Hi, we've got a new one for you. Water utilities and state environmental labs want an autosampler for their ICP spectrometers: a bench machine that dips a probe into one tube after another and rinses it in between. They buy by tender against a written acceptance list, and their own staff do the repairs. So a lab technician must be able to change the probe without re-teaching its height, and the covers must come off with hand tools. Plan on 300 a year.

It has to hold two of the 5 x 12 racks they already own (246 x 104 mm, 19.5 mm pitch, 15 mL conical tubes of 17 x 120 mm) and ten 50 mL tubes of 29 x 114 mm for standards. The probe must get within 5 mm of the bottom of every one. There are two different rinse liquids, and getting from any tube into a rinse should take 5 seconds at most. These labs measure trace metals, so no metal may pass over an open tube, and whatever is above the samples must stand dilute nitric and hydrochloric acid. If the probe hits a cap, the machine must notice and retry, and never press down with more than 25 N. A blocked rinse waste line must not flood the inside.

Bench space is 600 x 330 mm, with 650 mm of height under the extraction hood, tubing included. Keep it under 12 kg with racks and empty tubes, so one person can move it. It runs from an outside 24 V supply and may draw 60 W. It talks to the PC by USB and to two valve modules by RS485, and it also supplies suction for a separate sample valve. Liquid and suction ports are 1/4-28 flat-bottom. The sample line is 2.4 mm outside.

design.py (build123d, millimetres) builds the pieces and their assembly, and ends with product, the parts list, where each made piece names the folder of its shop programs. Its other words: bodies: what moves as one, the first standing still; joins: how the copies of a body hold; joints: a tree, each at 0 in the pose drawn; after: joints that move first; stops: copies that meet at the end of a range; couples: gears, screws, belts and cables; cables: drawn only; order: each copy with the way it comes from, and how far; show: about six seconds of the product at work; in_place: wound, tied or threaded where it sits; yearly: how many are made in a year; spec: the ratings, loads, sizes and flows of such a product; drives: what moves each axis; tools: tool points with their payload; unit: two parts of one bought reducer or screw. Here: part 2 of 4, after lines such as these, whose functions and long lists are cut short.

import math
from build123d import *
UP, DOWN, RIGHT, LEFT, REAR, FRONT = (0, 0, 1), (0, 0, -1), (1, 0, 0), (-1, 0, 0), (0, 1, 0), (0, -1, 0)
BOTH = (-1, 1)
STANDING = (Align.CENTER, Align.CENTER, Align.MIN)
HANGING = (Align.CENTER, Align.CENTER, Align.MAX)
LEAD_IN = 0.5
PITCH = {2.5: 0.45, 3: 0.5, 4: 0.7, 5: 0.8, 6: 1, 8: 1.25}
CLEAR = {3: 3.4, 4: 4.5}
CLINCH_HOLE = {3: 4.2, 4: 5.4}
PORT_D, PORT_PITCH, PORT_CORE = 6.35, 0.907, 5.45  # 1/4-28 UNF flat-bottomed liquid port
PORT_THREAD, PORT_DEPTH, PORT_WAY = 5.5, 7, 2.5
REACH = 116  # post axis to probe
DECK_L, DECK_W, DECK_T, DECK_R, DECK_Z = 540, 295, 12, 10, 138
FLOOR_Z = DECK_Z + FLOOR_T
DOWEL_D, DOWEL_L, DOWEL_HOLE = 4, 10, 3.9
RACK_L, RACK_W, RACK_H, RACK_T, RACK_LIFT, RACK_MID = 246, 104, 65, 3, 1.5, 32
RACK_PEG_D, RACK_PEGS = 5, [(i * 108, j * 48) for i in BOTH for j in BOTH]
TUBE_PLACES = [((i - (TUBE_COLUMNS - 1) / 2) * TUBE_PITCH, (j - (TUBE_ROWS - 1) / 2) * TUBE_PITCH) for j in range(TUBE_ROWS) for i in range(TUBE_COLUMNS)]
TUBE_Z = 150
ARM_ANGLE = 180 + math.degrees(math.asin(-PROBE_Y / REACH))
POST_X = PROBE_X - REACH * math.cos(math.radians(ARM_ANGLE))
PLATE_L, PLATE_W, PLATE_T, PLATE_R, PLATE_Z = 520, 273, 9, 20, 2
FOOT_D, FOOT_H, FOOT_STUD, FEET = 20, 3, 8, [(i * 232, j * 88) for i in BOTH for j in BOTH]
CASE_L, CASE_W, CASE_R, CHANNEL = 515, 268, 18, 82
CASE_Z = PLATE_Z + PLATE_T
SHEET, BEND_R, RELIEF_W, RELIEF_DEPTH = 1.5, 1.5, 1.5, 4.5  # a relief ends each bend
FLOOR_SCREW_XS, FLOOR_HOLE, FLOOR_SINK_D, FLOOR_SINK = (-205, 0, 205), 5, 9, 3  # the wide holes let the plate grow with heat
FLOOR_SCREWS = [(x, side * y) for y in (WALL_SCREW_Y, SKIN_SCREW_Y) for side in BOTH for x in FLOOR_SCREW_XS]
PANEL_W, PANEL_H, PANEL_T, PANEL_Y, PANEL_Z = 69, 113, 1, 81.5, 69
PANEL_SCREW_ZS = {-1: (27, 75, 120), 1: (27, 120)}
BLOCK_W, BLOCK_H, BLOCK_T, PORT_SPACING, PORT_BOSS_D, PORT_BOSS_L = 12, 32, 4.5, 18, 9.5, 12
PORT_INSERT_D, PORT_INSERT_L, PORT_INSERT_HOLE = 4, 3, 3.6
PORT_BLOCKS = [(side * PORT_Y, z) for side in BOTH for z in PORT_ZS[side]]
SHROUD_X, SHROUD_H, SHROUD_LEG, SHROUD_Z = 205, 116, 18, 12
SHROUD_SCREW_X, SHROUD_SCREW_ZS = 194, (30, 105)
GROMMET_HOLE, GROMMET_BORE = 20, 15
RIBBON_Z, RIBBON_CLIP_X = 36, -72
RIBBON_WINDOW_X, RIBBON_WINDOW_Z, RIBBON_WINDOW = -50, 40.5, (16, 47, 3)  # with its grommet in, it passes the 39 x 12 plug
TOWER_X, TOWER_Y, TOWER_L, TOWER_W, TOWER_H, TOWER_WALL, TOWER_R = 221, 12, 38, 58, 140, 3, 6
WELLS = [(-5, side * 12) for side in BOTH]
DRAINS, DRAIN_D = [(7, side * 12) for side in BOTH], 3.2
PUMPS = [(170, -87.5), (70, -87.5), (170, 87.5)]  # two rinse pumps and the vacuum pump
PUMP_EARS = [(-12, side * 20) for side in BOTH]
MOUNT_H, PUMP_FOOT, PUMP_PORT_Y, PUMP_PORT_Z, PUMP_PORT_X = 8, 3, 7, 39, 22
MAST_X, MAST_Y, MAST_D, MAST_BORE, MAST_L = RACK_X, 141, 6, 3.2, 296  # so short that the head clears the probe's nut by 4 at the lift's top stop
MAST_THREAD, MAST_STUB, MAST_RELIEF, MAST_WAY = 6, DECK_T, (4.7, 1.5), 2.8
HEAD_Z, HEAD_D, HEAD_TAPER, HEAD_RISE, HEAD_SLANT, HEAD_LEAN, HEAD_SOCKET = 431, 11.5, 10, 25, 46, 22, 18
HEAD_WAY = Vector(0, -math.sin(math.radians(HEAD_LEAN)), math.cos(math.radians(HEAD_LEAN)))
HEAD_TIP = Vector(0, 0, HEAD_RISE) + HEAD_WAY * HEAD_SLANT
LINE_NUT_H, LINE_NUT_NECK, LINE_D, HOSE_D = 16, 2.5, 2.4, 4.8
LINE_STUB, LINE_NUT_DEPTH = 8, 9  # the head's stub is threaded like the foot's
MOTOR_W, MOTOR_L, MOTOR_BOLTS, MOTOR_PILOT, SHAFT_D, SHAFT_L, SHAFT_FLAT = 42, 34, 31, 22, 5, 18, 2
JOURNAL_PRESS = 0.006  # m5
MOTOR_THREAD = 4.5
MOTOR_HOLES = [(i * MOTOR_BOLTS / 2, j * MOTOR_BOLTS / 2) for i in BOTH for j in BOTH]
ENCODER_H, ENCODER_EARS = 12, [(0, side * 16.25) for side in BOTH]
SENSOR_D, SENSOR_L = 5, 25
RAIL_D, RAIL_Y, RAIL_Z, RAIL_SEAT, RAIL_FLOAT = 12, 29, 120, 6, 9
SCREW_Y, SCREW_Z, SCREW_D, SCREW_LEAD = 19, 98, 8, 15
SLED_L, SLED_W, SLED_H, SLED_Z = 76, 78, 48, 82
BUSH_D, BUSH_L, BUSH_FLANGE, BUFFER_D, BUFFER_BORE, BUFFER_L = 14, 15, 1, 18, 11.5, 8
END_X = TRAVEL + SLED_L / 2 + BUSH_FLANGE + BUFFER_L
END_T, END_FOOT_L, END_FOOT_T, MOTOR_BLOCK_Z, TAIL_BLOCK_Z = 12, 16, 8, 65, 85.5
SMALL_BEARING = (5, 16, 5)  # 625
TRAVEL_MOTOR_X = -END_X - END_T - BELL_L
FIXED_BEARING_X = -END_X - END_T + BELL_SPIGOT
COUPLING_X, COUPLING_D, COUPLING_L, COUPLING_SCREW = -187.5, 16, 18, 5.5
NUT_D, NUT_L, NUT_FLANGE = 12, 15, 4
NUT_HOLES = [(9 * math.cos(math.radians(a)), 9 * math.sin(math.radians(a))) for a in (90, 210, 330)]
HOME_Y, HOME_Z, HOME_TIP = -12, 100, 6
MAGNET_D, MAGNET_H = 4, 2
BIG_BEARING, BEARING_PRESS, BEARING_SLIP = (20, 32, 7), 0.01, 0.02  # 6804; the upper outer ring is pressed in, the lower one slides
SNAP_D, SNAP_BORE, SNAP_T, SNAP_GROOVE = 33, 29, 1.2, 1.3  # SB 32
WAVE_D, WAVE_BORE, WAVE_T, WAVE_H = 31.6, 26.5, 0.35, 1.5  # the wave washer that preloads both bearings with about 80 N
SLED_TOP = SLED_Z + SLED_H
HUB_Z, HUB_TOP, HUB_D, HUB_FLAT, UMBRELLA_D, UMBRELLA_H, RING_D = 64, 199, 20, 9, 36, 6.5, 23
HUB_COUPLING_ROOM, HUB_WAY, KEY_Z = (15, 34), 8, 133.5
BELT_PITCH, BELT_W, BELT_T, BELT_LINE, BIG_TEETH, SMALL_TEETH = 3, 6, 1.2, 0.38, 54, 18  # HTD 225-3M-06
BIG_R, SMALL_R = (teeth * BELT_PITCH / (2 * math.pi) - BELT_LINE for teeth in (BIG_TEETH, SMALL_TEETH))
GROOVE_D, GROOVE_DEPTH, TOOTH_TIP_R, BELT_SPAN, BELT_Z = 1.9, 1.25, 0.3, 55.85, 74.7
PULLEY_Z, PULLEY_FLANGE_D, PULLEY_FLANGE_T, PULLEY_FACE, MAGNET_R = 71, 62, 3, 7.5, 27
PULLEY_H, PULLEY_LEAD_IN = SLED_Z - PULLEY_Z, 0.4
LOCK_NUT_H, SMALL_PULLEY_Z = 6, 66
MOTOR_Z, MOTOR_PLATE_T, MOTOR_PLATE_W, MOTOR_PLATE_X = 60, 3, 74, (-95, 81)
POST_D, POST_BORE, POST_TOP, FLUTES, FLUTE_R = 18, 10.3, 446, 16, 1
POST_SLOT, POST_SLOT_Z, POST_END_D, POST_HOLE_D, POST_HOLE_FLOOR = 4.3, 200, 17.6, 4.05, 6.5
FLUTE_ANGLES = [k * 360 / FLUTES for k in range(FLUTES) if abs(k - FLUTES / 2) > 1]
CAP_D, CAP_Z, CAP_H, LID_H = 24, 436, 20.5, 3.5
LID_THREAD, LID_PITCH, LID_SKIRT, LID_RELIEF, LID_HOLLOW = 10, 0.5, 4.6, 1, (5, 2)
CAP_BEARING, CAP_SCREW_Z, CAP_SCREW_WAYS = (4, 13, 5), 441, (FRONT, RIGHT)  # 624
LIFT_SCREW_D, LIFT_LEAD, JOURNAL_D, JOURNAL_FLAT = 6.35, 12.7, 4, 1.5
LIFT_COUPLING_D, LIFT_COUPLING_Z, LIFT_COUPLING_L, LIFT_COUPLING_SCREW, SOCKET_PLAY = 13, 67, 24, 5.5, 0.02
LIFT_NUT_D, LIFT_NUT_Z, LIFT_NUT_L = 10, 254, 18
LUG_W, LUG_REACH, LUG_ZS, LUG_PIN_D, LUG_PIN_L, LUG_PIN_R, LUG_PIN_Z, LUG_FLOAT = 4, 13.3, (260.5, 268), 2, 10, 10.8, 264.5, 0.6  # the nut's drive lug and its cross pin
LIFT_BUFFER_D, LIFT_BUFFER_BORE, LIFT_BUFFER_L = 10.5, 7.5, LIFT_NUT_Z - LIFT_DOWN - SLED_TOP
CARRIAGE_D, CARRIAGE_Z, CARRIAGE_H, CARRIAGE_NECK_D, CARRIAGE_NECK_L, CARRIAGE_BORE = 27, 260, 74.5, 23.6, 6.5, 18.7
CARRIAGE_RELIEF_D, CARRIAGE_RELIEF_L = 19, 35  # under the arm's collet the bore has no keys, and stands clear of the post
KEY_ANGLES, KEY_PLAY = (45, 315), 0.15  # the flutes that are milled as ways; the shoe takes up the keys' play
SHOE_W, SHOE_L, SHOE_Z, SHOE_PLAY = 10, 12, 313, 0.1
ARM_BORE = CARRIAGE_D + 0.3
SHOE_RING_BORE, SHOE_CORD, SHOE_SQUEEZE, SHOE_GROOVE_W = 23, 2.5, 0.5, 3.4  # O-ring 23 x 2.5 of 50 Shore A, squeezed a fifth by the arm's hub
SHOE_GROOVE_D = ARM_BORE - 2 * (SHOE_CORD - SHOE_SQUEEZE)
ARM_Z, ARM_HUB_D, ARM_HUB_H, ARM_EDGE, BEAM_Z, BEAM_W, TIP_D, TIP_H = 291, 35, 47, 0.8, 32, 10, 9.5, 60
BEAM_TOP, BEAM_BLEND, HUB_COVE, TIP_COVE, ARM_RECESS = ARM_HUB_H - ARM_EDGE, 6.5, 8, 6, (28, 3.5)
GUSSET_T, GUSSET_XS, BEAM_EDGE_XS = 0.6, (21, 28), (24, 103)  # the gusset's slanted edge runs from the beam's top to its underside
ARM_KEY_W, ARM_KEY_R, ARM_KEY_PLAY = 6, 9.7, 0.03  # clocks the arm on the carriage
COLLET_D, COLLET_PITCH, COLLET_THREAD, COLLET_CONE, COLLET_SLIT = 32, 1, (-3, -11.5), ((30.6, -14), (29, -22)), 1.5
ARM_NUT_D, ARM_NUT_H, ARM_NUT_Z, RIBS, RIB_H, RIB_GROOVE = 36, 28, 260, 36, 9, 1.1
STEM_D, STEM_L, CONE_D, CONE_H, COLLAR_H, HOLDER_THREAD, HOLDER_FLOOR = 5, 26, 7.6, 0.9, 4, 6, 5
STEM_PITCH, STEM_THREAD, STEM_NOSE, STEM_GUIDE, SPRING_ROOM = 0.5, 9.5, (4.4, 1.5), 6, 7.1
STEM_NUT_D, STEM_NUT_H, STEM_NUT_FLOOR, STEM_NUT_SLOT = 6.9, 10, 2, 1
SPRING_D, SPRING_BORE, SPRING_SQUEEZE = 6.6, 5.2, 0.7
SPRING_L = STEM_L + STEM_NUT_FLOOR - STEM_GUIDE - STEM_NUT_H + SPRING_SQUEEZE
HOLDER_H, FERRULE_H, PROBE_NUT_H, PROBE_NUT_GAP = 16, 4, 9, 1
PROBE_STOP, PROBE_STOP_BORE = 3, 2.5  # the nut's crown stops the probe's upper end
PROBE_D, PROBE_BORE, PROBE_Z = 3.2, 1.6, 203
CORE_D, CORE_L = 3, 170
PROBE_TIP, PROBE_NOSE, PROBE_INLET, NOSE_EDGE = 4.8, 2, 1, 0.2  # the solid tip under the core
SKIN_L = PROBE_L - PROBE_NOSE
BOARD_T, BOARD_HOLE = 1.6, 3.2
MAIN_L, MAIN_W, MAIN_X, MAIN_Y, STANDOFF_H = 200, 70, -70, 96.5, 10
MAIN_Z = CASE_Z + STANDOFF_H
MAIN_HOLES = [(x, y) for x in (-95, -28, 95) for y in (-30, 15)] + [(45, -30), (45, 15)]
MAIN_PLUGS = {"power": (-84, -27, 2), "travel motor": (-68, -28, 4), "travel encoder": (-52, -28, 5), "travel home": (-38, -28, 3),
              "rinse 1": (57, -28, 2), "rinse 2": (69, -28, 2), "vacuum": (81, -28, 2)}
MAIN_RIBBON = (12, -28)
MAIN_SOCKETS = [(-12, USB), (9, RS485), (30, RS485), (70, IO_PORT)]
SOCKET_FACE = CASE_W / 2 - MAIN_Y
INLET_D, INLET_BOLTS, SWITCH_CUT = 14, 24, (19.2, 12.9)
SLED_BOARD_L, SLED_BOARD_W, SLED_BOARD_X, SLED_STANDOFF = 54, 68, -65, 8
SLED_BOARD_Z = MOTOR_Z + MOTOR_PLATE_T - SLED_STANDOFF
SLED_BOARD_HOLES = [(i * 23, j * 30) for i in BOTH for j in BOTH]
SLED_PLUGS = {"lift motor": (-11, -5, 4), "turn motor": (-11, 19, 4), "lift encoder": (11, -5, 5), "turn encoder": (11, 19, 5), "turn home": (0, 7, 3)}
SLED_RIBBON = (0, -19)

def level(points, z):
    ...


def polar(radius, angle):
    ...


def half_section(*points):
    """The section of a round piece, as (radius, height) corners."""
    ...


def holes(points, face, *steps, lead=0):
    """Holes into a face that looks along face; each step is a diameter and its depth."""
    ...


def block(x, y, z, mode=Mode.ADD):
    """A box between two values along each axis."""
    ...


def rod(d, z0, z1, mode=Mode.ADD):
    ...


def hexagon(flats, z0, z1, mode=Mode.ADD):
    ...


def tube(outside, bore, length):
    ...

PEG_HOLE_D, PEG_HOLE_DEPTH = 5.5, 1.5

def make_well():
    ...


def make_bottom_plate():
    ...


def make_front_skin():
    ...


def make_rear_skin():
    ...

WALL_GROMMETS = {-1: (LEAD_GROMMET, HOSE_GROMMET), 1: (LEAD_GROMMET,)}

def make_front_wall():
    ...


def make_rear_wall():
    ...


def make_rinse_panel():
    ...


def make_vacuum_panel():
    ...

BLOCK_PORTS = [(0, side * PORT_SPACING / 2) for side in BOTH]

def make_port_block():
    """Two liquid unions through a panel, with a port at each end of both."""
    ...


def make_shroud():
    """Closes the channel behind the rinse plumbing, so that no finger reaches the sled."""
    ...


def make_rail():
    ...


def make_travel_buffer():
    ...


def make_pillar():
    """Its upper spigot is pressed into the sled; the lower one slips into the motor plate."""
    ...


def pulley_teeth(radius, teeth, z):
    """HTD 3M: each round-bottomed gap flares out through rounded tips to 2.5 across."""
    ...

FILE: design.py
def make_post_pulley():
    """54 teeth, HTD 3M. The flat in its bore keys it to the hub, which enters by the chamfered mouth; its flange carries the home magnet."""
    top = PULLEY_FLANGE_T + PULLEY_FACE
    with BuildPart() as pulley:
        extrude(pulley_teeth(BIG_R, BIG_TEETH, PULLEY_FLANGE_T), amount=PULLEY_FACE)
        rod(PULLEY_FLANGE_D, 0, PULLEY_FLANGE_T)
        rod(RING_D, top, PULLEY_H)
        with BuildSketch():
            Circle(HUB_D / 2 + 0.02)
            with Locations((HUB_FLAT + 0.02, 0)):
                Rectangle(HUB_D, HUB_D, align=(Align.MIN, Align.CENTER), mode=Mode.SUBTRACT)
            with GridLocations(0, 9, 1, 2), Locations((HUB_FLAT - 1.2, 0)):
                Circle(1.6)  # corner reliefs
        extrude(amount=PULLEY_H, mode=Mode.SUBTRACT)
        chamfer(pulley.faces().sort_by(Axis.Z)[-1].inner_wires()[0].edges(), PULLEY_LEAD_IN)
        holes([(-MAGNET_R, 0, 0)], DOWN, (MAGNET_D + 0.1, MAGNET_H))
    return pulley.part


# ---------------------------------------------------------------- lift axis
POST_L, POST_FOOT_L, POST_HEAD_L = POST_TOP - SLED_TOP, HUB_TOP - SLED_TOP + 0.3, POST_TOP - CAP_Z + 0.3


def post_section(stock=0):
    """stock: what the profile keeps in the two flutes that guide the carriage. As milled, both open toward +X, so that one set-up cuts them."""
    with BuildSketch() as section:
        Circle(POST_D / 2)
        Circle(POST_BORE / 2, mode=Mode.SUBTRACT)
        for angle in FLUTE_ANGLES:
            with Locations(polar(POST_D / 2, angle)):
                Circle(FLUTE_R - stock if angle in KEY_ANGLES else FLUTE_R, mode=Mode.SUBTRACT)
                if angle in KEY_ANGLES and not stock:
                    Rectangle(2 * FLUTE_R, 2 * FLUTE_R, align=(Align.MIN, Align.CENTER), mode=Mode.SUBTRACT)
    return section.sketch


def make_post():
    """A fluted tube with both ends turned. The slit for the nut's lug ends above the hub, so that drips run off outside."""
    r, end = POST_D / 2, POST_END_D / 2
    with BuildPart() as post:
        extrude(post_section(), amount=POST_L)
        for z, way, length in ((0, 1, POST_FOOT_L), (POST_L, -1, POST_HEAD_L)):
            revolve(half_section((end - LEAD_IN, z), (end, z + way * LEAD_IN), (end, z + way * length), (r + 1, z + way * length), (r + 1, z)), mode=Mode.SUBTRACT)
        with BuildSketch(Plane.YZ):
            with Locations((0, POST_SLOT_Z - SLED_TOP + POST_L / 2)):
                SlotOverall(POST_L, POST_SLOT, rotation=90)
        extrude(amount=-r, mode=Mode.SUBTRACT)
        for way, z in [(LEFT, KEY_Z)] + [(way, CAP_SCREW_Z) for way in CAP_SCREW_WAYS]:
            holes([Vector(way) * r + Vector(0, 0, z - SLED_TOP)], way, (POST_HOLE_D, r - POST_HOLE_FLOOR))
    return post.part


def make_lift_buffer():
    """Gripped in each end of the post: the lower one is a standpipe round the screw, the upper one shuts the slit under the bearing."""
    return tube(LIFT_BUFFER_D, LIFT_BUFFER_BORE, LIFT_BUFFER_L)


def lift_socket():
    """The D-shaped hole that the lift screw's end slides into."""
    with BuildSketch() as hole:
        Circle(JOURNAL_D / 2 + SOCKET_PLAY)
        with Locations((JOURNAL_FLAT + SOCKET_PLAY, 0)):
            Rectangle(JOURNAL_D, 2 * JOURNAL_D, align=(Align.MIN, Align.CENTER), mode=Mode.SUBTRACT)
    return hole.sketch


def make_lift_coupling():
    """Passes torque but no thrust, so that the screw lifts out upward and the motor drops out downward."""
    half = LIFT_COUPLING_L / 2
    with BuildPart() as coupling:
        rod(LIFT_COUPLING_D, 0, LIFT_COUPLING_L)
        chamfer(coupling.edges().filter_by(GeomType.CIRCLE), 0.3)
        holes([(0, 0, 0)], DOWN, (SHAFT_D, half), lead=0.3)
        extrude(lift_socket(), amount=LIFT_COUPLING_L, mode=Mode.SUBTRACT)
        holes([(0, 0, LIFT_COUPLING_L)], UP, (2 * JOURNAL_FLAT, 1), lead=1)
        holes([(LIFT_COUPLING_D / 2, 0, LIFT_COUPLING_SCREW)], RIGHT, (3, LIFT_COUPLING_D / 2))
    return coupling.part


CAP_SOCKET, CAP_SEAT = POST_HEAD_L, POST_TOP - CAP_Z + CAP_BEARING[2]


def make_cap():
    """Shuts the lift screw's thrust bearing in against the post's top; two set screws go home in blind holes of the post."""
    with BuildPart() as cap:
        rod(CAP_D, 0, CAP_H)
        chamfer(cap.edges().filter_by(GeomType.CIRCLE), 0.3)
        holes([(0, 0, 0)], DOWN, (POST_END_D + 0.08, CAP_SOCKET), (CAP_BEARING[1] + 0.05, CAP_SEAT), (LID_THREAD, CAP_H), lead=LEAD_IN)
        holes([(0, 0, CAP_SOCKET)], DOWN, (CAP_BEARING[1] + 0.05, 1), lead=LEAD_IN)
        for way in CAP_SCREW_WAYS:
            holes([Vector(way) * CAP_D / 2 + Vector(0, 0, CAP_SCREW_Z - CAP_Z)], way, (4, CAP_D / 2))
    return cap.part


LID_NECK_D = LID_THREAD - 0.8
LID_PINS, LID_PIN_HOLE = [polar(side * 9, 70) for side in BOTH], (2, 1.5)


def make_cap_lid():
    """Screws into the cap; two holes take a pin spanner."""
    r, skirt, neck, end = CAP_D / 2, LID_THREAD / 2, LID_NECK_D / 2, -LID_SKIRT
    with BuildPart() as lid:
        revolve(half_section((0, end), (skirt - 0.35, end), (skirt, end + 0.35), (skirt, -LID_RELIEF), (neck, -LID_RELIEF), (neck, 0), (r - 0.3, 0), (r, 0.3),
                             (r, LID_H - 0.5), (r - 0.5, LID_H), (0, LID_H)))
        holes([(0, 0, end)], DOWN, LID_HOLLOW)
        holes(level(LID_PINS, LID_H), UP, LID_PIN_HOLE)
    return lid.part


CARRIAGE_PILOT, CARRIAGE_MOUTH = POST_D - 2 * FLUTE_R, CARRIAGE_BORE + 0.6
PIN_RECESS = (10, 10, 1.6)  # a flat for each end of the lug's pin
PIN_RECESSES = [(LUG_PIN_D - LUG_PIN_R - PIN_RECESS[0] / 2, side * (LUG_PIN_L + PIN_RECESS[1]) / 2) for side in BOTH]
SHOE_AT, KEY_RAMP = SHOE_Z - CARRIAGE_Z, 1.5


def shoe_window():
    """Across the carriage and along it."""
    wide, long = SHOE_W + 2 * SHOE_PLAY, SHOE_L + 2 * SHOE_PLAY
    with BuildSketch() as window:
        Rectangle(wide, long)
        with GridLocations(wide - 2, long - 2, 2, 2):
            Circle(1.6)  # corner reliefs
    return window.sketch


def make_carriage():
    """Two keys in its upper half run in the post's ways, and a sprung shoe in the window opposite keeps them seated; the arm's collet grips the lower half, which touches nothing.
    The lower notch takes the lift nut's lug, the upper one the arm's key."""
    r, neck, step, relief = CARRIAGE_D / 2, CARRIAGE_NECK_D / 2, CARRIAGE_H - CARRIAGE_NECK_L, CARRIAGE_RELIEF_D / 2
    with BuildPart() as carriage:
        revolve(half_section((0, 0), (r - LEAD_IN, 0), (r, LEAD_IN), (r, step - LEAD_IN), (r - LEAD_IN, step), (neck, step),
                             (neck, CARRIAGE_H - LEAD_IN), (neck - LEAD_IN, CARRIAGE_H), (0, CARRIAGE_H)))
        with BuildSketch():
            Circle(CARRIAGE_BORE / 2)
            with Locations(*[polar(POST_D / 2, a) for a in KEY_ANGLES]):
                Circle(FLUTE_R - KEY_PLAY, mode=Mode.SUBTRACT)
        extrude(amount=CARRIAGE_H, mode=Mode.SUBTRACT)
        holes([(0, 0, CARRIAGE_H)], UP, (CARRIAGE_PILOT, 2), lead=(CARRIAGE_MOUTH - CARRIAGE_PILOT) / 2)
        revolve(half_section((0, 0), (relief + LEAD_IN, 0), (relief, LEAD_IN), (relief, CARRIAGE_RELIEF_L), (CARRIAGE_PILOT / 2, CARRIAGE_RELIEF_L + KEY_RAMP), (0, CARRIAGE_RELIEF_L + KEY_RAMP)), mode=Mode.SUBTRACT)
        with Locations((0, 0, SHOE_AT - SHOE_GROOVE_W / 2)):
            add(tube(CARRIAGE_D + 1, SHOE_GROOVE_D, SHOE_GROOVE_W), mode=Mode.SUBTRACT)
        with BuildSketch(Plane.YZ):
            with Locations((0, SHOE_AT)):
                add(shoe_window())
        extrude(amount=-r, mode=Mode.SUBTRACT)
        block((-r, 0), (-LUG_W / 2 - 0.1, LUG_W / 2 + 0.1), (0, LUG_ZS[1] - CARRIAGE_Z), Mode.SUBTRACT)
        block((-r, 0), (-ARM_KEY_W / 2, ARM_KEY_W / 2), (step - 0.5, CARRIAGE_H), Mode.SUBTRACT)
        with BuildSketch():
            with Locations(*PIN_RECESSES):
                RectangleRounded(*PIN_RECESS)
        extrude(amount=LUG_ZS[1] - CARRIAGE_Z, mode=Mode.SUBTRACT)
        holes([(-LUG_PIN_R, -r, LUG_PIN_Z - CARRIAGE_Z)], FRONT, (LUG_PIN_D - 0.05, CARRIAGE_D))
    return carriage.part


def make_guide_shoe():
    """Rides on the post's smooth side, astride the slit. The O-ring behind it presses with 6 N (4 to 10 over the pieces' scatter), which drags about 2.5 N."""
    with BuildPart() as shoe:
        with BuildSketch():
            Circle(SHOE_GROOVE_D / 2 + KEY_PLAY)
            Circle(POST_D / 2, mode=Mode.SUBTRACT)
            Rectangle(CARRIAGE_D, SHOE_W, align=(Align.MAX, Align.CENTER), mode=Mode.INTERSECT)
        extrude(amount=SHOE_L)
    return shoe.part


def beyond_cove(axis_x, radius, z, cove):
    """The air round an upright boss that rises from z with a cove at its foot, or hangs from z if cove is negative."""
    x, far, end = axis_x + radius, axis_x + 2 * REACH, z + math.copysign(TIP_H, cove)
    with BuildSketch(Plane.XZ) as air:
        with BuildLine():
            Polyline((x, z + cove), (x, end), (far, end), (far, z), (x + abs(cove), z))
            RadiusArc((x + abs(cove), z), (x, z + cove), cove)
        make_face()
    return air.sketch


ARM_LEDGE = CARRIAGE_Z + CARRIAGE_H - CARRIAGE_NECK_L - ARM_Z
GUSSET_SLANT = (GUSSET_XS[1] - GUSSET_XS[0]) / (BEAM_TOP - BEAM_Z)
BESIDE_GUSSET = [(GUSSET_XS[0] + GUSSET_SLANT * (BEAM_TOP - z) + beyond, z) for z, beyond in ((BEAM_Z - 6, 0), (BEAM_Z - 6, 12), (BEAM_TOP + 6, 18), (BEAM_TOP + 6, 0))]


def make_arm():
    """The hub drops over the carriage onto its ledge, and a key in the ledge clocks it; the slit cone below is a collet."""
    r, neck, key = ARM_HUB_D / 2, CARRIAGE_NECK_D / 2 + 0.2, ARM_KEY_W / 2 - ARM_KEY_PLAY
    (wide, cone_top), (narrow, bottom) = COLLET_CONE
    with BuildPart() as arm:
        with BuildSketch(Plane.XY.offset(BEAM_Z - HUB_COVE)) as plan:
            Circle(r)
            SlotCenterPoint((REACH / 2, 0), (REACH, 0), BEAM_W)
            Rectangle(GUSSET_XS[1], BEAM_W + 2 * GUSSET_T, align=(Align.MIN, Align.CENTER))
            fillet([v for v in plan.vertices() if 0 < v.X < r], BEAM_BLEND)
        extrude(amount=TIP_H - BEAM_Z + HUB_COVE)
        revolve(beyond_cove(REACH, TIP_D / 2, BEAM_TOP, TIP_COVE), Axis((REACH, 0, 0), UP), mode=Mode.SUBTRACT)
        revolve(beyond_cove(0, r, BEAM_Z, -HUB_COVE), mode=Mode.SUBTRACT)
        for side in BOTH:
            with BuildSketch(Plane.XZ.offset(-side * BEAM_W / 2)):
                Polygon(*BESIDE_GUSSET, align=None)
            extrude(amount=2 * GUSSET_T, dir=(0, side, 0), mode=Mode.SUBTRACT)
            with BuildSketch(Plane.YZ.offset(BEAM_EDGE_XS[0])):
                with Locations((side * BEAM_W / 2, BEAM_TOP)):
                    RegularPolygon(ARM_EDGE, 4)
            extrude(amount=BEAM_EDGE_XS[1] - BEAM_EDGE_XS[0], mode=Mode.SUBTRACT)
            with Locations(*[(x, side * BEAM_W / 2, BEAM_TOP - ARM_EDGE) for x in BEAM_EDGE_XS]):
                Cone(0, ARM_EDGE, ARM_EDGE, align=STANDING, mode=Mode.SUBTRACT)
        revolve(half_section((0, bottom), (narrow / 2, bottom), (wide / 2, cone_top), (wide / 2, COLLET_THREAD[1]), (COLLET_D / 2, COLLET_THREAD[1] + 0.7),
                             (COLLET_D / 2, COLLET_THREAD[0]), (wide / 2, COLLET_THREAD[0]), (wide / 2, 0), (r - ARM_EDGE, 0), (r, ARM_EDGE),
                             (r, BEAM_TOP), (r - ARM_EDGE, ARM_HUB_H), (0, ARM_HUB_H)))
        holes([(0, 0, ARM_HUB_H)], UP, ARM_RECESS)
        with BuildSketch(Plane.XY.offset(ARM_LEDGE)):
            Circle(neck)
            Rectangle(2 * neck, 2 * key, align=(Align.MAX, Align.CENTER), mode=Mode.SUBTRACT)
            Circle(ARM_KEY_R)
            with Locations(*[(0.6 - neck, side * (key + 1.6)) for side in BOTH]):
                Circle(1.6)  # corner reliefs
        extrude(amount=ARM_HUB_H - ARM_LEDGE, mode=Mode.SUBTRACT)
        rod(ARM_BORE, COLLET_THREAD[1], ARM_LEDGE, Mode.SUBTRACT)
        holes([(0, 0, bottom)], DOWN, (CARRIAGE_D - 0.06, COLLET_THREAD[1] - bottom), lead=0.6)
        with Locations((0, 0, COLLET_THREAD[0])), PolarLocations(0, 2, 0, 180):
            Box(ARM_HUB_D, COLLET_SLIT, -bottom, align=HANGING, mode=Mode.SUBTRACT)
        holes([(REACH, 0, TIP_H)], UP, (STEM_D + 0.1, STEM_GUIDE), lead=(CONE_D - STEM_D - 0.1) / 2)
        holes([(REACH, 0, BEAM_Z)], DOWN, (SPRING_ROOM, TIP_H - BEAM_Z - STEM_GUIDE))
    return arm.part


def make_arm_nut():
    """Its cone closes the collet on the carriage and draws the ledge down."""
    r, shift = ARM_NUT_D / 2, ARM_Z - ARM_NUT_Z
    (wide, top), (narrow, bottom) = COLLET_CONE
    end = narrow - 4 * (wide - narrow) / (top - bottom)
    with BuildPart() as nut:
        revolve(half_section((end / 2, 0), (r - 0.8, 0), (r, 0.8), (r, ARM_NUT_H - 0.8), (r - 0.8, ARM_NUT_H), (COLLET_D / 2, ARM_NUT_H),
                             (COLLET_D / 2, top + shift + 2), (COLLET_D / 2 + 0.2, top + shift + 2), (COLLET_D / 2 + 0.2, top + shift),
                             (wide / 2, top + shift), (end / 2, bottom + shift - 4)))
        with PolarLocations(r + 0.5, RIBS):
            Cylinder(RIB_GROOVE, RIB_H, align=STANDING, mode=Mode.SUBTRACT)
    return nut.part


def make_aligner():
    """The cone on the holder's stem. A rubber sleeve draws it into the arm's seat with 2 N: it gives 3 mm when the probe strikes a cap, and goes back centred."""
    r, bore, cone = TIP_D / 2, STEM_D / 2 - 0.025, CONE_D / 2
    with BuildPart() as aligner:
        revolve(half_section((bore, -CONE_H), (cone - CONE_H, -CONE_H), (cone + 0.3, 0.3), (r, 0.3), (r, COLLAR_H), (bore + 0.3, COLLAR_H), (bore, COLLAR_H - 0.3)))
    return aligner.part


def make_aligner_spring():
    return tube(SPRING_D, SPRING_BORE, SPRING_L)


STEM_NUT_THREAD = STEM_NUT_H - STEM_NUT_FLOOR - 0.8


def make_aligner_nut():
    """The sleeve's seat, and the stem's lower guide. Its floor is screwed tight on the stem's nose, which fixes the preload."""
    with BuildPart() as nut:
        rod(STEM_NUT_D, 0, STEM_NUT_H)
        chamfer(nut.edges().filter_by(GeomType.CIRCLE), 0.2)
        holes([(0, 0, STEM_NUT_H)], UP, (STEM_D, STEM_NUT_THREAD), (STEM_D - STEM_PITCH, STEM_NUT_H - STEM_NUT_FLOOR), (PROBE_D + 0.2, STEM_NUT_H))
        Box(STEM_NUT_D, STEM_NUT_SLOT, STEM_NUT_SLOT, align=STANDING, mode=Mode.SUBTRACT)
    return nut.part


STEM_END, HOLDER_TAPPED = -COLLAR_H - STEM_L, HOLDER_H - HOLDER_FLOOR - 2


def make_probe_holder():
    """Knurled, and one piece with its stem. The ferrule seats on the floor of its port, so that the clamp loads no soft plastic."""
    r, stem, nose, shank = TIP_D / 2, STEM_D / 2, STEM_NOSE[0] / 2, STEM_END + STEM_NOSE[1]
    with BuildPart() as holder:
        revolve(half_section((0, STEM_END), (nose, STEM_END), (nose, shank), (stem, shank + 0.3), (stem, 0), (r - 0.4, 0), (r, 0.4), (r, HOLDER_H - 0.4), (r - 0.4, HOLDER_H), (0, HOLDER_H)))
        holes([(0, 0, HOLDER_H)], UP, (HOLDER_THREAD, HOLDER_TAPPED), (HOLDER_THREAD - PITCH[HOLDER_THREAD], HOLDER_H - HOLDER_FLOOR), (PROBE_D + 0.1, HOLDER_H - STEM_END))
    return holder.part


PROBE_NUT_SHANK = HOLDER_H + PROBE_NUT_GAP - HOLDER_FLOOR - FERRULE_H
FERRULE_CONE = 0.5


def make_probe_nut():
    """Knurled; its hollow tip closes the ferrule on the probe. Its crown takes a strike, and gives each new probe the same height."""
    r, shank = TIP_D / 2, HOLDER_THREAD / 2
    with BuildPart() as nut:
        revolve(half_section((0, -PROBE_NUT_SHANK), (shank - 0.4, -PROBE_NUT_SHANK), (shank, 0.4 - PROBE_NUT_SHANK), (shank, -2), (shank - 0.6, -2), (shank - 0.6, 0),
                             (r - 0.4, 0), (r, 0.4), (r, PROBE_NUT_H - 1.5), (r - 1.5, PROBE_NUT_H), (0, PROBE_NUT_H)))
        holes([(0, 0, -PROBE_NUT_SHANK)], DOWN, (PROBE_D + 0.2, PROBE_NUT_SHANK + PROBE_NUT_H - PROBE_STOP), (PROBE_STOP_BORE, PROBE_NUT_SHANK + PROBE_NUT_H), lead=FERRULE_CONE)
    return nut.part


def make_probe():
    """The fluoropolymer skin, shrunk over the carbon core and the tip's spigot. It is fused to the tip below and onto the line's capillary above, so that the core is sealed in."""
    r, core, bore, top = PROBE_D / 2, CORE_D / 2, PROBE_BORE / 2, PROBE_TIP + CORE_L - PROBE_NOSE
    with BuildPart() as probe:
        revolve(half_section((core, 0), (r, 0), (r, SKIN_L), (bore, SKIN_L), (bore, top), (core, top)))
    return probe.part


def make_probe_tip():
    """Solid and blunt: the core's whole end stands on it, 5 mm2 at the least, so that a strike doesn't load the skin. The capillary is fused into its socket."""
    r, spigot = PROBE_D / 2, CORE_D / 2
    with BuildPart() as tip:
        revolve(half_section((0, 0), (r - NOSE_EDGE, 0), (r, NOSE_EDGE), (r, PROBE_NOSE), (spigot, PROBE_NOSE), (spigot, PROBE_TIP), (0, PROBE_TIP)))
        holes([(0, 0, PROBE_TIP)], UP, (PROBE_BORE, PROBE_TIP - PROBE_NOSE), (PROBE_INLET, PROBE_TIP))
    return tip.part


# ---------------------------------------------------------------- boards
def bare_board(length, width, mounting, pegs=()):
    """pegs: the middle, spacing and diameter of each pair of holes that anchors a connector."""
    with BuildPart() as board:
        with BuildSketch():
            Rectangle(length, width)
            with Locations(*mounting):
                Circle(BOARD_HOLE / 2, mode=Mode.SUBTRACT)
            for middle, spacing, d in pegs:
                with Locations(middle), GridLocations(spacing, 0, 2, 1):
                    Circle(d / 2, mode=Mode.SUBTRACT)
        extrude(amount=BOARD_T)
    return board.part


def make_controller():
    usb, *links, _ = (x for x, _ in MAIN_SOCKETS)
    pegs = [(MAIN_PLUGS["power"][:2], 3.96, 1.7), ((usb, SOCKET_FACE - 10.3), 12.04, 2.3), *[((x, SOCKET_FACE - 7.65), 11.43, 3.2) for x in links]]
    return bare_board(MAIN_L, MAIN_W, MAIN_HOLES, pegs)


def make_sled_board():
    return bare_board(SLED_BOARD_L, SLED_BOARD_W, SLED_BOARD_HOLES)


# ---------------------------------------------------------------- bought units
MOTOR_LEAD, ENCODER_LEAD = (MOTOR_W / 2 + 3, 0, 4 - MOTOR_L), (19, 0, -MOTOR_L - ENCODER_H / 2)


def make_motor_stator():
    with BuildPart() as motor:
        for top, length, corner in ((0, 8, 3), (-8, MOTOR_L - 16, 6), (8 - MOTOR_L, 8, 3)):
            with BuildSketch(Plane.XY.offset(top)) as plan:
                Rectangle(MOTOR_W, MOTOR_W)
                chamfer(plan.vertices(), corner)
            extrude(amount=-length)
        rod(MOTOR_PILOT, 0, 2)
        block((MOTOR_W / 2, MOTOR_LEAD[0]), (-5, 5), (1 - MOTOR_L, 7 - MOTOR_L))
        rod(SHAFT_D + 0.06, -MOTOR_L, 2, Mode.SUBTRACT)
        rod(22.4, 8 - MOTOR_L, -8, Mode.SUBTRACT)
        holes(level(MOTOR_HOLES, 0), UP, (3, MOTOR_THREAD))
        holes(level(ENCODER_EARS, -MOTOR_L), DOWN, (2.5, 5))
    return motor.part


def make_motor_rotor():
    with BuildPart() as rotor:
        rod(SHAFT_D, -MOTOR_L - 9, SHAFT_L)
        chamfer(rotor.edges().filter_by(GeomType.CIRCLE), 0.3)
        rod(22, 8.05 - MOTOR_L, -8.05)
        block((SHAFT_FLAT, SHAFT_D), (-SHAFT_D, SHAFT_D), (6, SHAFT_L), Mode.SUBTRACT)
    return rotor.part


def make_encoder_housing():
    with BuildPart() as housing:
        rod(26, -ENCODER_H, 0)
        block((0, ENCODER_LEAD[0]), (-7, 7), (2 - ENCODER_H, -2))
        with BuildSketch():
            SlotCenterToCenter(2 * ENCODER_EARS[1][1], 7, rotation=90)
        extrude(amount=-2)
        rod(22, 2 - ENCODER_H, -1.5, Mode.SUBTRACT)
        rod(6, -1.5, 0, Mode.SUBTRACT)
        holes(level(ENCODER_EARS, 0), UP, (2.8, 2))
    return housing.part


def make_code_wheel():
    with BuildPart() as wheel:
        rod(9, -8.5, -2.5)
        rod(21, -4, -3)
        rod(SHAFT_D, -8.5, -2.5, Mode.SUBTRACT)
    return wheel.part


def make_home_sensor():
    with BuildPart() as sensor:
        rod(SENSOR_D, -SENSOR_L, 0)
        chamfer(sensor.edges().filter_by(GeomType.CIRCLE), 0.4)
    return sensor.part

def make_travel_screw():
    """The origin is the shoulder at the fixed bearing."""
    length = END_X + 1 - FIXED_BEARING_X - SMALL_BEARING[2]
    start = COUPLING_X + 0.5 - FIXED_BEARING_X - SMALL_BEARING[2]
    with BuildPart() as screw:
        rod(SHAFT_D, start, length + 6)
        chamfer(screw.edges().filter_by(GeomType.CIRCLE), 0.3)
        rod(SHAFT_D + JOURNAL_PRESS, -SMALL_BEARING[2], length + SMALL_BEARING[2])
        rod(SCREW_D, 0, length)
        revolve(half_section((2, -5.75), (3, -5.75), (3, -5), (2, -5)), mode=Mode.SUBTRACT)
        block((SHAFT_FLAT, SHAFT_D), (-SHAFT_D, SHAFT_D), (start, -8), Mode.SUBTRACT)
    return screw.part


def make_travel_nut():
    with BuildPart() as nut:
        rod(24, 0, NUT_FLANGE)
        rod(NUT_D, -NUT_L, 0)
        rod(SCREW_D + 0.06, -NUT_L, NUT_FLANGE, Mode.SUBTRACT)
        holes(level(NUT_HOLES, NUT_FLANGE), UP, (CLEAR[3], NUT_FLANGE))
    return nut.part


def make_beam_coupling():
    with BuildPart() as coupling:
        rod(COUPLING_D, -COUPLING_L / 2, COUPLING_L / 2)
        rod(SHAFT_D, -COUPLING_L / 2, COUPLING_L / 2, Mode.SUBTRACT)
        holes([(COUPLING_D / 2, 0, end * COUPLING_SCREW) for end in BOTH], RIGHT, (3, COUPLING_D / 2))
        for z, side in ((-1.8, 1), (0, -1), (1.8, 1)):
            block((-side * 4, side * COUPLING_D), (-COUPLING_D, COUPLING_D), (z - 0.25, z + 0.25), Mode.SUBTRACT)
    return coupling.part


def make_bush():
    with BuildPart() as bush:
        rod(20, 0, BUSH_FLANGE)
        rod(BUSH_D + 0.06, BUSH_FLANGE - BUSH_L, 0)  # sold oversize for an H7 bore
        rod(RAIL_D + 0.05, BUSH_FLANGE - BUSH_L, BUSH_FLANGE, Mode.SUBTRACT)
    return bush.part


LIFT_SCREW_Z = LIFT_COUPLING_Z + LIFT_COUPLING_L + 1


def make_lift_screw():
    """Hangs from its bearing; the origin is the lower shoulder."""
    length, seat = POST_TOP - LIFT_SCREW_Z, CAP_BEARING[2]
    with BuildPart() as screw:
        rod(JOURNAL_D, -LIFT_COUPLING_L / 2, length + seat + 2)
        chamfer(screw.edges().filter_by(GeomType.CIRCLE), 0.3)
        rod(JOURNAL_D + JOURNAL_PRESS, length, length + seat)
        rod(LIFT_SCREW_D, 0, length)
        revolve(half_section((1.6, length + seat), (3, length + seat), (3, length + seat + 0.65), (1.6, length + seat + 0.65)), mode=Mode.SUBTRACT)
        block((JOURNAL_FLAT, JOURNAL_D), (-JOURNAL_D, JOURNAL_D), (-LIFT_COUPLING_L / 2, 0), Mode.SUBTRACT)
    return screw.part


def make_lift_nut():
    """Its lug reaches out through the post's slit, which keeps it from turning, and carries the carriage; the pin floats in a slot, so that the screw takes no side load."""
    with BuildPart() as nut:
        rod(LIFT_NUT_D, 0, LIFT_NUT_L)
        chamfer(nut.edges().filter_by(GeomType.CIRCLE), 0.3)
        block((-LUG_REACH, 0), (-LUG_W / 2, LUG_W / 2), [z - LIFT_NUT_Z for z in LUG_ZS])
        rod(LIFT_SCREW_D + 0.06, 0, LIFT_NUT_L, Mode.SUBTRACT)
        with BuildSketch(Plane.XZ):
            with Locations((-LUG_PIN_R, LUG_PIN_Z - LIFT_NUT_Z)):
                SlotCenterToCenter(LUG_FLOAT, LUG_PIN_D + 0.04)
        extrude(amount=LUG_W / 2, both=True, mode=Mode.SUBTRACT)
    return nut.part


SMALL_PULLEY_SCREW = 3.5


def make_motor_pulley():
    face = PULLEY_Z + PULLEY_FLANGE_T - SMALL_PULLEY_Z
    with BuildPart() as pulley:
        extrude(pulley_teeth(SMALL_R, SMALL_TEETH, face), amount=PULLEY_FACE)
        rod(14, 0, face - 1)
        rod(20, face - 1, face)
        rod(20, face + PULLEY_FACE, face + PULLEY_FACE + 1)
        rod(SHAFT_D, 0, face + PULLEY_FACE + 1, Mode.SUBTRACT)
        holes([(7, 0, SMALL_PULLEY_SCREW)], RIGHT, (3, 7))
    return pulley.part


def belt_outline(over):
    big, small = BIG_R + over, SMALL_R + over
    angle = math.degrees(math.acos((big - small) / BELT_SPAN))
    (x0, y0), (x1, y1) = polar(big, angle), polar(small, angle)
    with BuildSketch() as outline:
        with BuildLine():
            ThreePointArc((x0, y0), (-big, 0), (x0, -y0))
            Line((x0, -y0), (BELT_SPAN + x1, -y1))
            ThreePointArc((BELT_SPAN + x1, -y1), (BELT_SPAN + small, 0), (BELT_SPAN + x1, y1))
            Line((BELT_SPAN + x1, y1), (x0, y0))
        make_face()
    return outline.sketch


def make_belt():
    with BuildPart() as belt:
        extrude(belt_outline(BELT_T), amount=BELT_W)
        extrude(belt_outline(0.02), amount=BELT_W, mode=Mode.SUBTRACT)
    return belt.part


def make_lock_nut():
    with BuildPart() as nut:
        revolve(half_section((HUB_D / 2, 0), (16, 0), (16, LOCK_NUT_H - 1.5), (13, LOCK_NUT_H), (HUB_D / 2, LOCK_NUT_H)))
        with PolarLocations(16, 4):
            Box(4, 4, LOCK_NUT_H, align=STANDING, mode=Mode.SUBTRACT)
    return nut.part


def bearing_rings(size, inner):
    bore, outside, width = size
    return tube(inner, bore, width), tube(outside, inner + 0.1, width)


def make_ferrule():
    """As the nut has swaged it onto the probe."""
    bore, nose = PROBE_D / 2 - 0.04, PROBE_D / 2 + 0.1
    with BuildPart() as ferrule:
        revolve(half_section((bore, 0), (2.4, 0), (2.4, FERRULE_H), (nose + FERRULE_CONE, FERRULE_H), (nose, FERRULE_H + FERRULE_CONE), (bore, FERRULE_H + FERRULE_CONE)))
    return ferrule.part


def make_line_nut():
    with BuildPart() as nut:
        hexagon(9.5, 0, LINE_NUT_H)
        revolve(half_section((0, 0), (4.5, 0), (4.5, LINE_NUT_NECK), (6, LINE_NUT_NECK + 1), (6, LINE_NUT_H - 1), (4.5, LINE_NUT_H), (0, LINE_NUT_H)), mode=Mode.INTERSECT)
        holes([(0, 0, 0)], DOWN, (MAST_THREAD, LINE_NUT_DEPTH), (LINE_D + 0.3, LINE_NUT_H))
    return nut.part


BARB_L = 12


def make_barb():
    """Its nose seals on the port's floor while the hexagon still stands clear."""
    with BuildPart() as barb:
        rod(5.2, -PORT_DEPTH, 0)
        rod(PORT_D, -4.5, 0.8)
        hexagon(8, 0.8, 4)
        revolve(half_section((0, 4), (1.7, 4), (1.7, 8), (2.1, 8), (1.55, BARB_L), (0, BARB_L)))
        rod(2.4, -PORT_DEPTH, BARB_L, Mode.SUBTRACT)
    return barb.part


PUMP_LEAD = (-53, 0, 18)


def make_pump():
    with BuildPart() as pump:
        block((-13, 13), (-14, 14), (0, 33))
        block((-14, 14), (-15, 15), (33, 45))
        with BuildSketch():
            with Locations((PUMP_EARS[1][0], 0)):
                SlotCenterToCenter(2 * PUMP_EARS[1][1], 11, rotation=90)
        extrude(amount=PUMP_FOOT)
        with Locations(Plane(PUMP_LEAD, z_dir=RIGHT)):
            Cylinder(12, 40, align=STANDING)
        ports = [(PUMP_PORT_X, side * PUMP_PORT_Y, PUMP_PORT_Z) for side in BOTH]
        with Locations(*[Plane(point, z_dir=RIGHT) for point in ports]):
            Cylinder(2, 8, align=HANGING)
        holes(ports, RIGHT, (2.4, 12))
        holes(level(PUMP_EARS, PUMP_FOOT), UP, (CLEAR[3], PUMP_FOOT))
    return pump.part


def make_pump_mount():
    with BuildPart() as mount:
        rod(10, 0, MOUNT_H)
        rod(3, -6, 0)
        holes([(0, 0, MOUNT_H)], UP, (3, 4))
    return mount.part


def make_foot():
    with BuildPart() as foot:
        Cone(FOOT_D / 2 - 1, FOOT_D / 2, FOOT_H, align=STANDING)
        rod(4, FOOT_H, FOOT_H + FOOT_STUD)
    return foot.part


def make_standoff():
    with BuildPart() as standoff:
        hexagon(5.5, 0, STANDOFF_H)
        rod(3, -6, 0)
        holes([(0, 0, STANDOFF_H)], UP, (3, 6))
    return standoff.part


def make_grommet():
    bore, groove, lip = GROMMET_BORE / 2, GROMMET_HOLE / 2, GROMMET_HOLE / 2 + 2
    with BuildPart() as grommet:
        revolve(half_section((bore, -1), (lip, -1), (lip, 0), (groove, 0), (groove, SHEET), (lip, SHEET), (lip, SHEET + 1), (bore, SHEET + 1)))
    return grommet.part


def make_ribbon_grommet():
    wide, high, corner = RIBBON_WINDOW
    with BuildPart() as grommet:
        for z, length, over in ((-1, 1, 3), (0, SHEET, 0), (SHEET, 1, 3)):
            with BuildSketch(Plane.XY.offset(z)):
                RectangleRounded(wide + over, high + over, corner + over / 2)
                RectangleRounded(wide - 3, high - 3, corner - 1.5, mode=Mode.SUBTRACT)
            extrude(amount=length)
    return grommet.part


def make_lead_clip():
    with BuildPart() as clip:
        block((-6, 6), (-6, 6), (0, 5.5))
        block((-6, 6), (-3.5, 3.5), (1.2, 4.4), Mode.SUBTRACT)
    return clip.part


def make_ribbon_clip():
    with BuildPart() as clip:
        block((-7, 7), (-20, 20), (0, 3.4))
        block((-7, 7), (-17, 17), (0.8, 2.2), Mode.SUBTRACT)
    return clip.part


def header(length, front, back, height):
    """A shrouded header with a keyway in its front wall; the origin is the middle of its pins."""
    with BuildPart() as shroud:
        block((-length / 2, length / 2), (-back, front), (0, height))
        block((0.8 - length / 2, length / 2 - 0.8), (0.8 - back, front - 0.8), (2, height), Mode.SUBTRACT)
        block((-1.5, 1.5), (0, front), (3, height), Mode.SUBTRACT)
    return shroud.part


def plug(length, front, back, height):
    with BuildPart() as housing:
        block((0.85 - length / 2, length / 2 - 0.85), (0.85 - back, front - 0.85), (2, height))
        block((-1.4, 1.4), (0, front), (3.2, height - 1))
    return housing.part


def xh(ways):
    """Length, front and back of a JST XH connector."""
    return 2.5 * ways + 2.4, 2.35, 3.4


VH, IDC = (7.9, 3.7, 4.8), (40.7, 4.45, 4.45)


def socket(size, mouth):
    """A board socket; the origin is the lower edge of its face."""
    wide, deep, high = size
    with BuildPart() as body:
        block((-wide / 2, wide / 2), (-deep, 0), (0, high))
        block((-mouth[0] / 2, mouth[0] / 2), (2 - deep, 0), ((high - mouth[1]) / 2, (high + mouth[1]) / 2), Mode.SUBTRACT)
    return body.part


def make_power_inlet():
    with BuildPart() as inlet:
        with BuildSketch():
            SlotCenterToCenter(INLET_BOLTS, 8)
            Circle(INLET_D / 2 + 2.5)
        extrude(amount=1.5)
        rod(INLET_D, -16, 0)
        holes([(side * INLET_BOLTS / 2, 0, 1.5) for side in BOTH], UP, (CLEAR[3], 1.5))
        holes([(*polar(3.5, a), 1.5) for a in (45, 135, 225, 315)], UP, (1.6, 9))
    return inlet.part


def make_rocker_switch():
    with BuildPart() as switch:
        block((-9.5, 9.5), (-6.35, 6.35), (-11, 0))
        block((-10.5, 10.5), (-7.5, 7.5), (0, 2))
        block((-3.9, 3.9), (-2.4, 2.4), (-17.1, -11))
        with BuildSketch(Plane.XZ):
            Polygon((-8.3, 2), (8.3, 2), (8.3, 5.1), (-8.3, 3.1), align=None)
        extrude(amount=5, both=True)
    return switch.part


def make_rack():
    """Three tiers; the upper two snap into the folded-up sides and ends of the lowest."""
    x, y = RACK_L / 2, RACK_W / 2
    with BuildPart() as rack:
        with BuildSketch() as tier:
            RectangleRounded(RACK_L - 3, RACK_W - 3, 5)
            with Locations(*TUBE_PLACES):
                Circle(8.7, mode=Mode.SUBTRACT)
        extrude(amount=RACK_T)
        with Locations((0, 0, RACK_MID), (0, 0, RACK_H - RACK_T - 1)):
            add(rack.part)
        with BuildSketch():
            RectangleRounded(RACK_L - 3, RACK_W - 3, 5)
        extrude(amount=TUBE_Z - FLOOR_Z - RACK_LIFT)
        with BuildSketch(Plane.XZ.offset(y), Plane.XZ.offset(2 - y)):
            Rectangle(210, 7, align=(Align.CENTER, Align.MIN))
            with Locations(*[(side * at, 0) for side in BOTH for at in (56, 97)]):
                RectangleRounded(16, RACK_H, 2, align=(Align.CENTER, Align.MIN))
        extrude(amount=-2)
        with BuildSketch(Plane.YZ.offset(x), Plane.YZ.offset(2 - x)):
            RectangleRounded(68, RACK_H, 2, align=(Align.CENTER, Align.MIN))
            with Locations((0, 17), (0, RACK_H + 10.5)):
                RectangleRounded(37, 25, 2, mode=Mode.SUBTRACT)
        extrude(amount=-2)
        with BuildSketch() as snap:
            Rectangle(5, 4)
            with Locations((0, 0.5)):
                Rectangle(2, 3, mode=Mode.SUBTRACT)
        for faces, places in (((Plane.XZ.offset(y), Plane.XZ.offset(-y)), (56, 97)), ((Plane.YZ.offset(x), Plane.YZ.offset(-x)), (27,))):
            with BuildSketch(*faces):
                with Locations(*[(side * at, z) for side in BOTH for at in places for z in (RACK_MID + 1.5, RACK_H - 4)]):
                    add(snap.sketch)
            extrude(amount=0.8, both=True, mode=Mode.SUBTRACT)
        with Locations(*RACK_PEGS):
            Cylinder(RACK_PEG_D / 2, RACK_LIFT + PEG_HOLE_DEPTH, align=HANGING)
    return rack.part


def conical_tube(d, length, cone):
    r, tip = d / 2, 2.75
    rings = [corner for z in (length - 9, length - 5.5, length - 2) for corner in ((r, z - 0.8), (r + 0.5, z), (r, z + 0.8))]
    with BuildPart() as vial:
        revolve(half_section((0, 0), (tip, 0), (r, cone), *rings, (r, length), (r - 0.8, length), (r - 0.8, cone), (tip - 0.7, 1), (0, 1)))
    return vial.part


# ---------------------------------------------------------------- standard parts
HEADS = {3: (5.5, 3, 2.5), 4: (7, 4, 3)}  # diameter, height, key


def cap_screw(d, length):
    head, high, key = HEADS[d]
    with BuildPart() as screw:
        rod(head, 0, high)
        rod(d, -length, 0)
        hexagon(key, 0.45 * high, high, Mode.SUBTRACT)
    return screw.part


def button_screw(d, length):
    r, high = 0.95 * d, 0.55 * d
    with BuildPart() as screw:
        revolve(half_section((0, -length), (d / 2, -length), (d / 2, 0), (r, 0), (r, 0.15 * high), (0.85 * r, 0.5 * high), (0.45 * r, high), (0, high)))
        hexagon(0.62 * d, 0.3 * high, high, Mode.SUBTRACT)
    return screw.part


def hexagon_screw(d, length, flats, high):
    with BuildPart() as screw:
        hexagon(flats, 0, high)
        rod(d, -length, 0)
    return screw.part


def set_screw(d, length):
    with BuildPart() as screw:
        rod(d, -length, 0)
        chamfer(screw.edges().group_by(Axis.Z)[0], 0.12 * d)
        hexagon(d / 2, -0.39 * length, 0, Mode.SUBTRACT)
    return screw.part


def clinch_nut(d, outside):
    with BuildPart() as nut:
        rod(outside, 0, d / 2)
        rod(CLINCH_HOLE[d], -0.9, 0)
        rod(d, -0.9, d / 2, Mode.SUBTRACT)
    return nut.part


def thin_nut(d, flats, height):
    with BuildPart() as nut:
        hexagon(flats, 0, height)
        rod(d, 0, height, Mode.SUBTRACT)
    return nut.part


def pin(d, length):
    with BuildPart() as dowel:
        rod(d, 0, length)
        chamfer(dowel.edges().filter_by(GeomType.CIRCLE), 0.1 * min(d, length))
    return dowel.part


def insert(d, outside, length):
    with BuildPart() as bush:
        rod(outside, -length, 0)
        rod(d, -length, 0, Mode.SUBTRACT)
    return bush.part


def make_snap_ring():
    with BuildPart() as ring:
        rod(SNAP_D, 0, SNAP_T)
        rod(SNAP_BORE, 0, SNAP_T, Mode.SUBTRACT)
        block((-SNAP_D, 0), (-3, 3), (0, SNAP_T), Mode.SUBTRACT)
    return ring.part


def make_wave_washer():
    rise, count = WAVE_H - WAVE_T, 24
    with BuildPart() as washer:
        for k in range(count):
            with BuildSketch(*[Plane((*polar((WAVE_D + WAVE_BORE) / 4, a), WAVE_T / 2 + rise * min(1, max(0, 0.5 + 0.8 * math.cos(math.radians(3 * a))))),
                                     x_dir=(*polar(1, a), 0), z_dir=(*polar(1, a + 90), 0)) for a in (k * 360 / count, (k + 1) * 360 / count)]):
                Rectangle((WAVE_D - WAVE_BORE) / 2, WAVE_T)
            loft(ruled=True)
    return washer.part


def v_ring(shaft, outside, height):
    """It is stretched onto its shaft, and its lip is bent back by the face at z = 0."""
    a, b, lip = shaft / 2 - 0.07 * (outside - shaft), outside / 2, -0.1 * height
    with BuildPart() as ring:
        revolve(half_section((a, 0.3 * height), (b - 0.4, lip), (b, lip), (b, 0), ((a + b) / 2, 0.35 * height), (b, 0.5 * height), ((a + b) / 2, height), (a, height)))
    return ring.part


def o_ring(bore, cord):
    with BuildPart() as ring:
        Torus((bore + cord) / 2, cord / 2)
    return ring.part


def e_clip(groove, outside, thickness):
    with BuildPart() as clip:
        rod(outside, 0, thickness)
        rod(groove, 0, thickness, Mode.SUBTRACT)
        block((0, outside), (-0.42 * groove, 0.42 * groove), (0, thickness), Mode.SUBTRACT)
    return clip.part


# ---------------------------------------------------------------- where things stand
def at(point, way=UP, x=None):
    """A place whose z axis points along way."""
    return Plane(point, x_dir=x, z_dir=way).location


SLED = Pos(POST_X, 0, 0)
POST = SLED * Rot(0, 0, ARM_ANGLE)
TIP = POST * Pos(REACH, 0, 0)
TOWER = Pos(TOWER_X, TOWER_Y, DECK_Z + DECK_T)
BELL = at((-END_X - END_T, SCREW_Y, SCREW_Z), LEFT, DOWN)
MAST_HEAD = Pos(MAST_X, MAST_Y, HEAD_Z)
LINE_NUT = MAST_HEAD * at(HEAD_TIP, HEAD_WAY, RIGHT)
MOTORS = [at((TRAVEL_MOTOR_X, SCREW_Y, SCREW_Z), RIGHT, DOWN), SLED * at((BELT_SPAN, 0, MOTOR_Z), UP, REAR), SLED * at((0, 0, MOTOR_Z), UP, LEFT)]
TRAVEL_MOTOR, TURN_MOTOR, LIFT_MOTOR = MOTORS
SENSORS = [at((HOME_TIP - END_X, HOME_Y, HOME_Z), RIGHT), SLED * Pos(-MAGNET_R, 0, PULLEY_Z - 2)]
HOME_CLIP = TRAVEL_MOTOR * at((MOTOR_W / 2, 0, -MOTOR_L / 2), RIGHT, REAR)
TRAVEL_NUT = SLED * at((-SLED_L / 2, SCREW_Y, SCREW_Z), LEFT, FRONT)
MAIN = Pos(MAIN_X, MAIN_Y, MAIN_Z)
SLED_BOARD = SLED * at((SLED_BOARD_X, 0, SLED_BOARD_Z), DOWN, LEFT)
PLUGS = {name: (board * Pos(x, y, BOARD_T), ways) for board, plugs in ((MAIN, MAIN_PLUGS), (SLED_BOARD, SLED_PLUGS)) for name, (x, y, ways) in plugs.items()}
POWER_PLUG = PLUGS.pop("power")[0]
XH = {n: [place for place, ways in PLUGS.values() if ways == n] for n in (2, 3, 4, 5)}
RIBBON_PLUGS = [MAIN * Pos(*MAIN_RIBBON, BOARD_T), SLED_BOARD * Pos(*SLED_RIBBON, BOARD_T)]
SOCKETS = [MAIN * Pos(x, SOCKET_FACE, BOARD_T) for x, _ in MAIN_SOCKETS]
UNIONS = [at((CASE_L / 2 + PANEL_T, y, z), RIGHT, REAR) for y, z in PORT_BLOCKS]
PUMP_PLACES = [Pos(x, y, CASE_Z + MOUNT_H) for x, y in PUMPS]
BARBS = [TOWER * at((x, y, 0), DOWN) for x, y in WELLS + DRAINS] + [union * at((x, y, -PORT_BOSS_L), DOWN) for union in UNIONS for x, y in BLOCK_PORTS]
PANEL_SCREWS = [(side * PANEL_Y, z) for side in BOTH for z in PANEL_SCREW_ZS[side]]
SHROUD_SCREWS = [(side, z) for side in BOTH for z in SHROUD_SCREW_ZS]


def on_screw(x):
    return at((x, SCREW_Y, SCREW_Z), RIGHT, DOWN)


if __name__ == "__main__":
    stator, rotor, encoder, code_wheel = make_motor_stator(), make_motor_rotor(), make_encoder_housing(), make_code_wheel()
    small_inner, small_outer = bearing_rings(SMALL_BEARING, 8.5)
    big_inner, big_outer = bearing_rings(BIG_BEARING, 23.8)
    cap_inner, cap_outer = bearing_rings(CAP_BEARING, 6.9)
    rack, sample_tube, standard_tube = make_rack(), conical_tube(16.5, 120, 22), conical_tube(28.5, 114, 16)
    rail, buffer, bush, pillar, well, port_block = make_rail(), make_travel_buffer(), make_bush(), make_pillar(), make_well(), make_port_block()
    pump, mount, barb, foot, standoff, grommet, sensor = make_pump(), make_pump_mount(), make_barb(), make_foot(), make_standoff(), make_grommet(), make_home_sensor()
    button, clinch_3, clinch_4, dowel, magnet = button_screw(3, 6), clinch_nut(3, 6.3), clinch_nut(4, 7.9), pin(DOWEL_D, DOWEL_L), pin(MAGNET_D, MAGNET_H)
    screw_bearings = [on_screw(FIXED_BEARING_X), on_screw(END_X + 1)]
    hub_bearings = [Pos(0, 0, SLED_Z), Pos(0, 0, SLED_TOP - BIG_BEARING[2])]
    assembly = Compound(children=[
        Pos(0, 0, PLATE_Z) * make_bottom_plate(),  # Bottom plate-1
        *[Pos(x, y, 0) * foot for x, y in FEET],  # Foot
        Pos(0, 0, CASE_Z) * make_front_wall(),  # Front wall-1
        Pos(0, 0, CASE_Z) * make_rear_wall(),  # Rear wall-1
        Pos(0, 0, CASE_Z) * make_front_skin(),  # Front skin-1
        Pos(0, 0, CASE_Z) * make_rear_skin(),  # Rear skin-1
        *[Pos(x, y, CASE_Z + SHEET) * clinch_4 for x, y in FLOOR_SCREWS],  # Floor nut
        *[at((x, y, PLATE_Z + FLOOR_SINK), DOWN) * button_screw(4, 10) for x, y in FLOOR_SCREWS],  # Floor screw
        Pos(SHROUD_X, 0, SHROUD_Z) * make_shroud(),  # Drive shroud-1
        *[at((SHROUD_SCREW_X, side * (CHANNEL / 2 - SHEET), z), (0, -side, 0)) * clinch_3 for side, z in SHROUD_SCREWS],  # Shroud nut
        *[at((SHROUD_SCREW_X, side * (CHANNEL / 2 + SHEET), z), (0, side, 0)) * button_screw(3, 5) for side, z in SHROUD_SCREWS],  # Shroud screw
        *[at((x, side * CHANNEL / 2, z), (0, side, 0)) * grommet for side in BOTH for x, z in WALL_GROMMETS[side]],  # Grommet
        at((RIBBON_CLIP_X, CHANNEL / 2, RIBBON_Z), FRONT, RIGHT) * make_ribbon_clip(),  # Ribbon clip-1
        at((RIBBON_WINDOW_X, CHANNEL / 2, RIBBON_WINDOW_Z), REAR, RIGHT) * make_ribbon_grommet(),  # Ribbon grommet-1
        at((CASE_L / 2, -PANEL_Y, PANEL_Z), RIGHT, REAR) * make_rinse_panel(),  # Rinse panel-1
        at((CASE_L / 2, PANEL_Y, PANEL_Z), RIGHT, REAR) * make_vacuum_panel(),  # Vacuum panel-1
        *[at((CASE_L / 2 - SHEET, y, z), LEFT) * clinch_3 for y, z in PANEL_SCREWS],  # Panel nut
        *[at((CASE_L / 2 + PANEL_T, y, z), RIGHT) * button_screw(3, 5) for y, z in PANEL_SCREWS],  # Panel screw
        *[place * port_block for place in UNIONS],  # Port block
        *[place * at((0, 0, 0), DOWN) * insert(3, PORT_INSERT_D, PORT_INSERT_L) for place in UNIONS],  # Port insert
        *[place * at((0, 0, -PANEL_T), DOWN) * button_screw(3, 4) for place in UNIONS],  # Port screw
        *[place * barb for place in BARBS],  # Hose barb
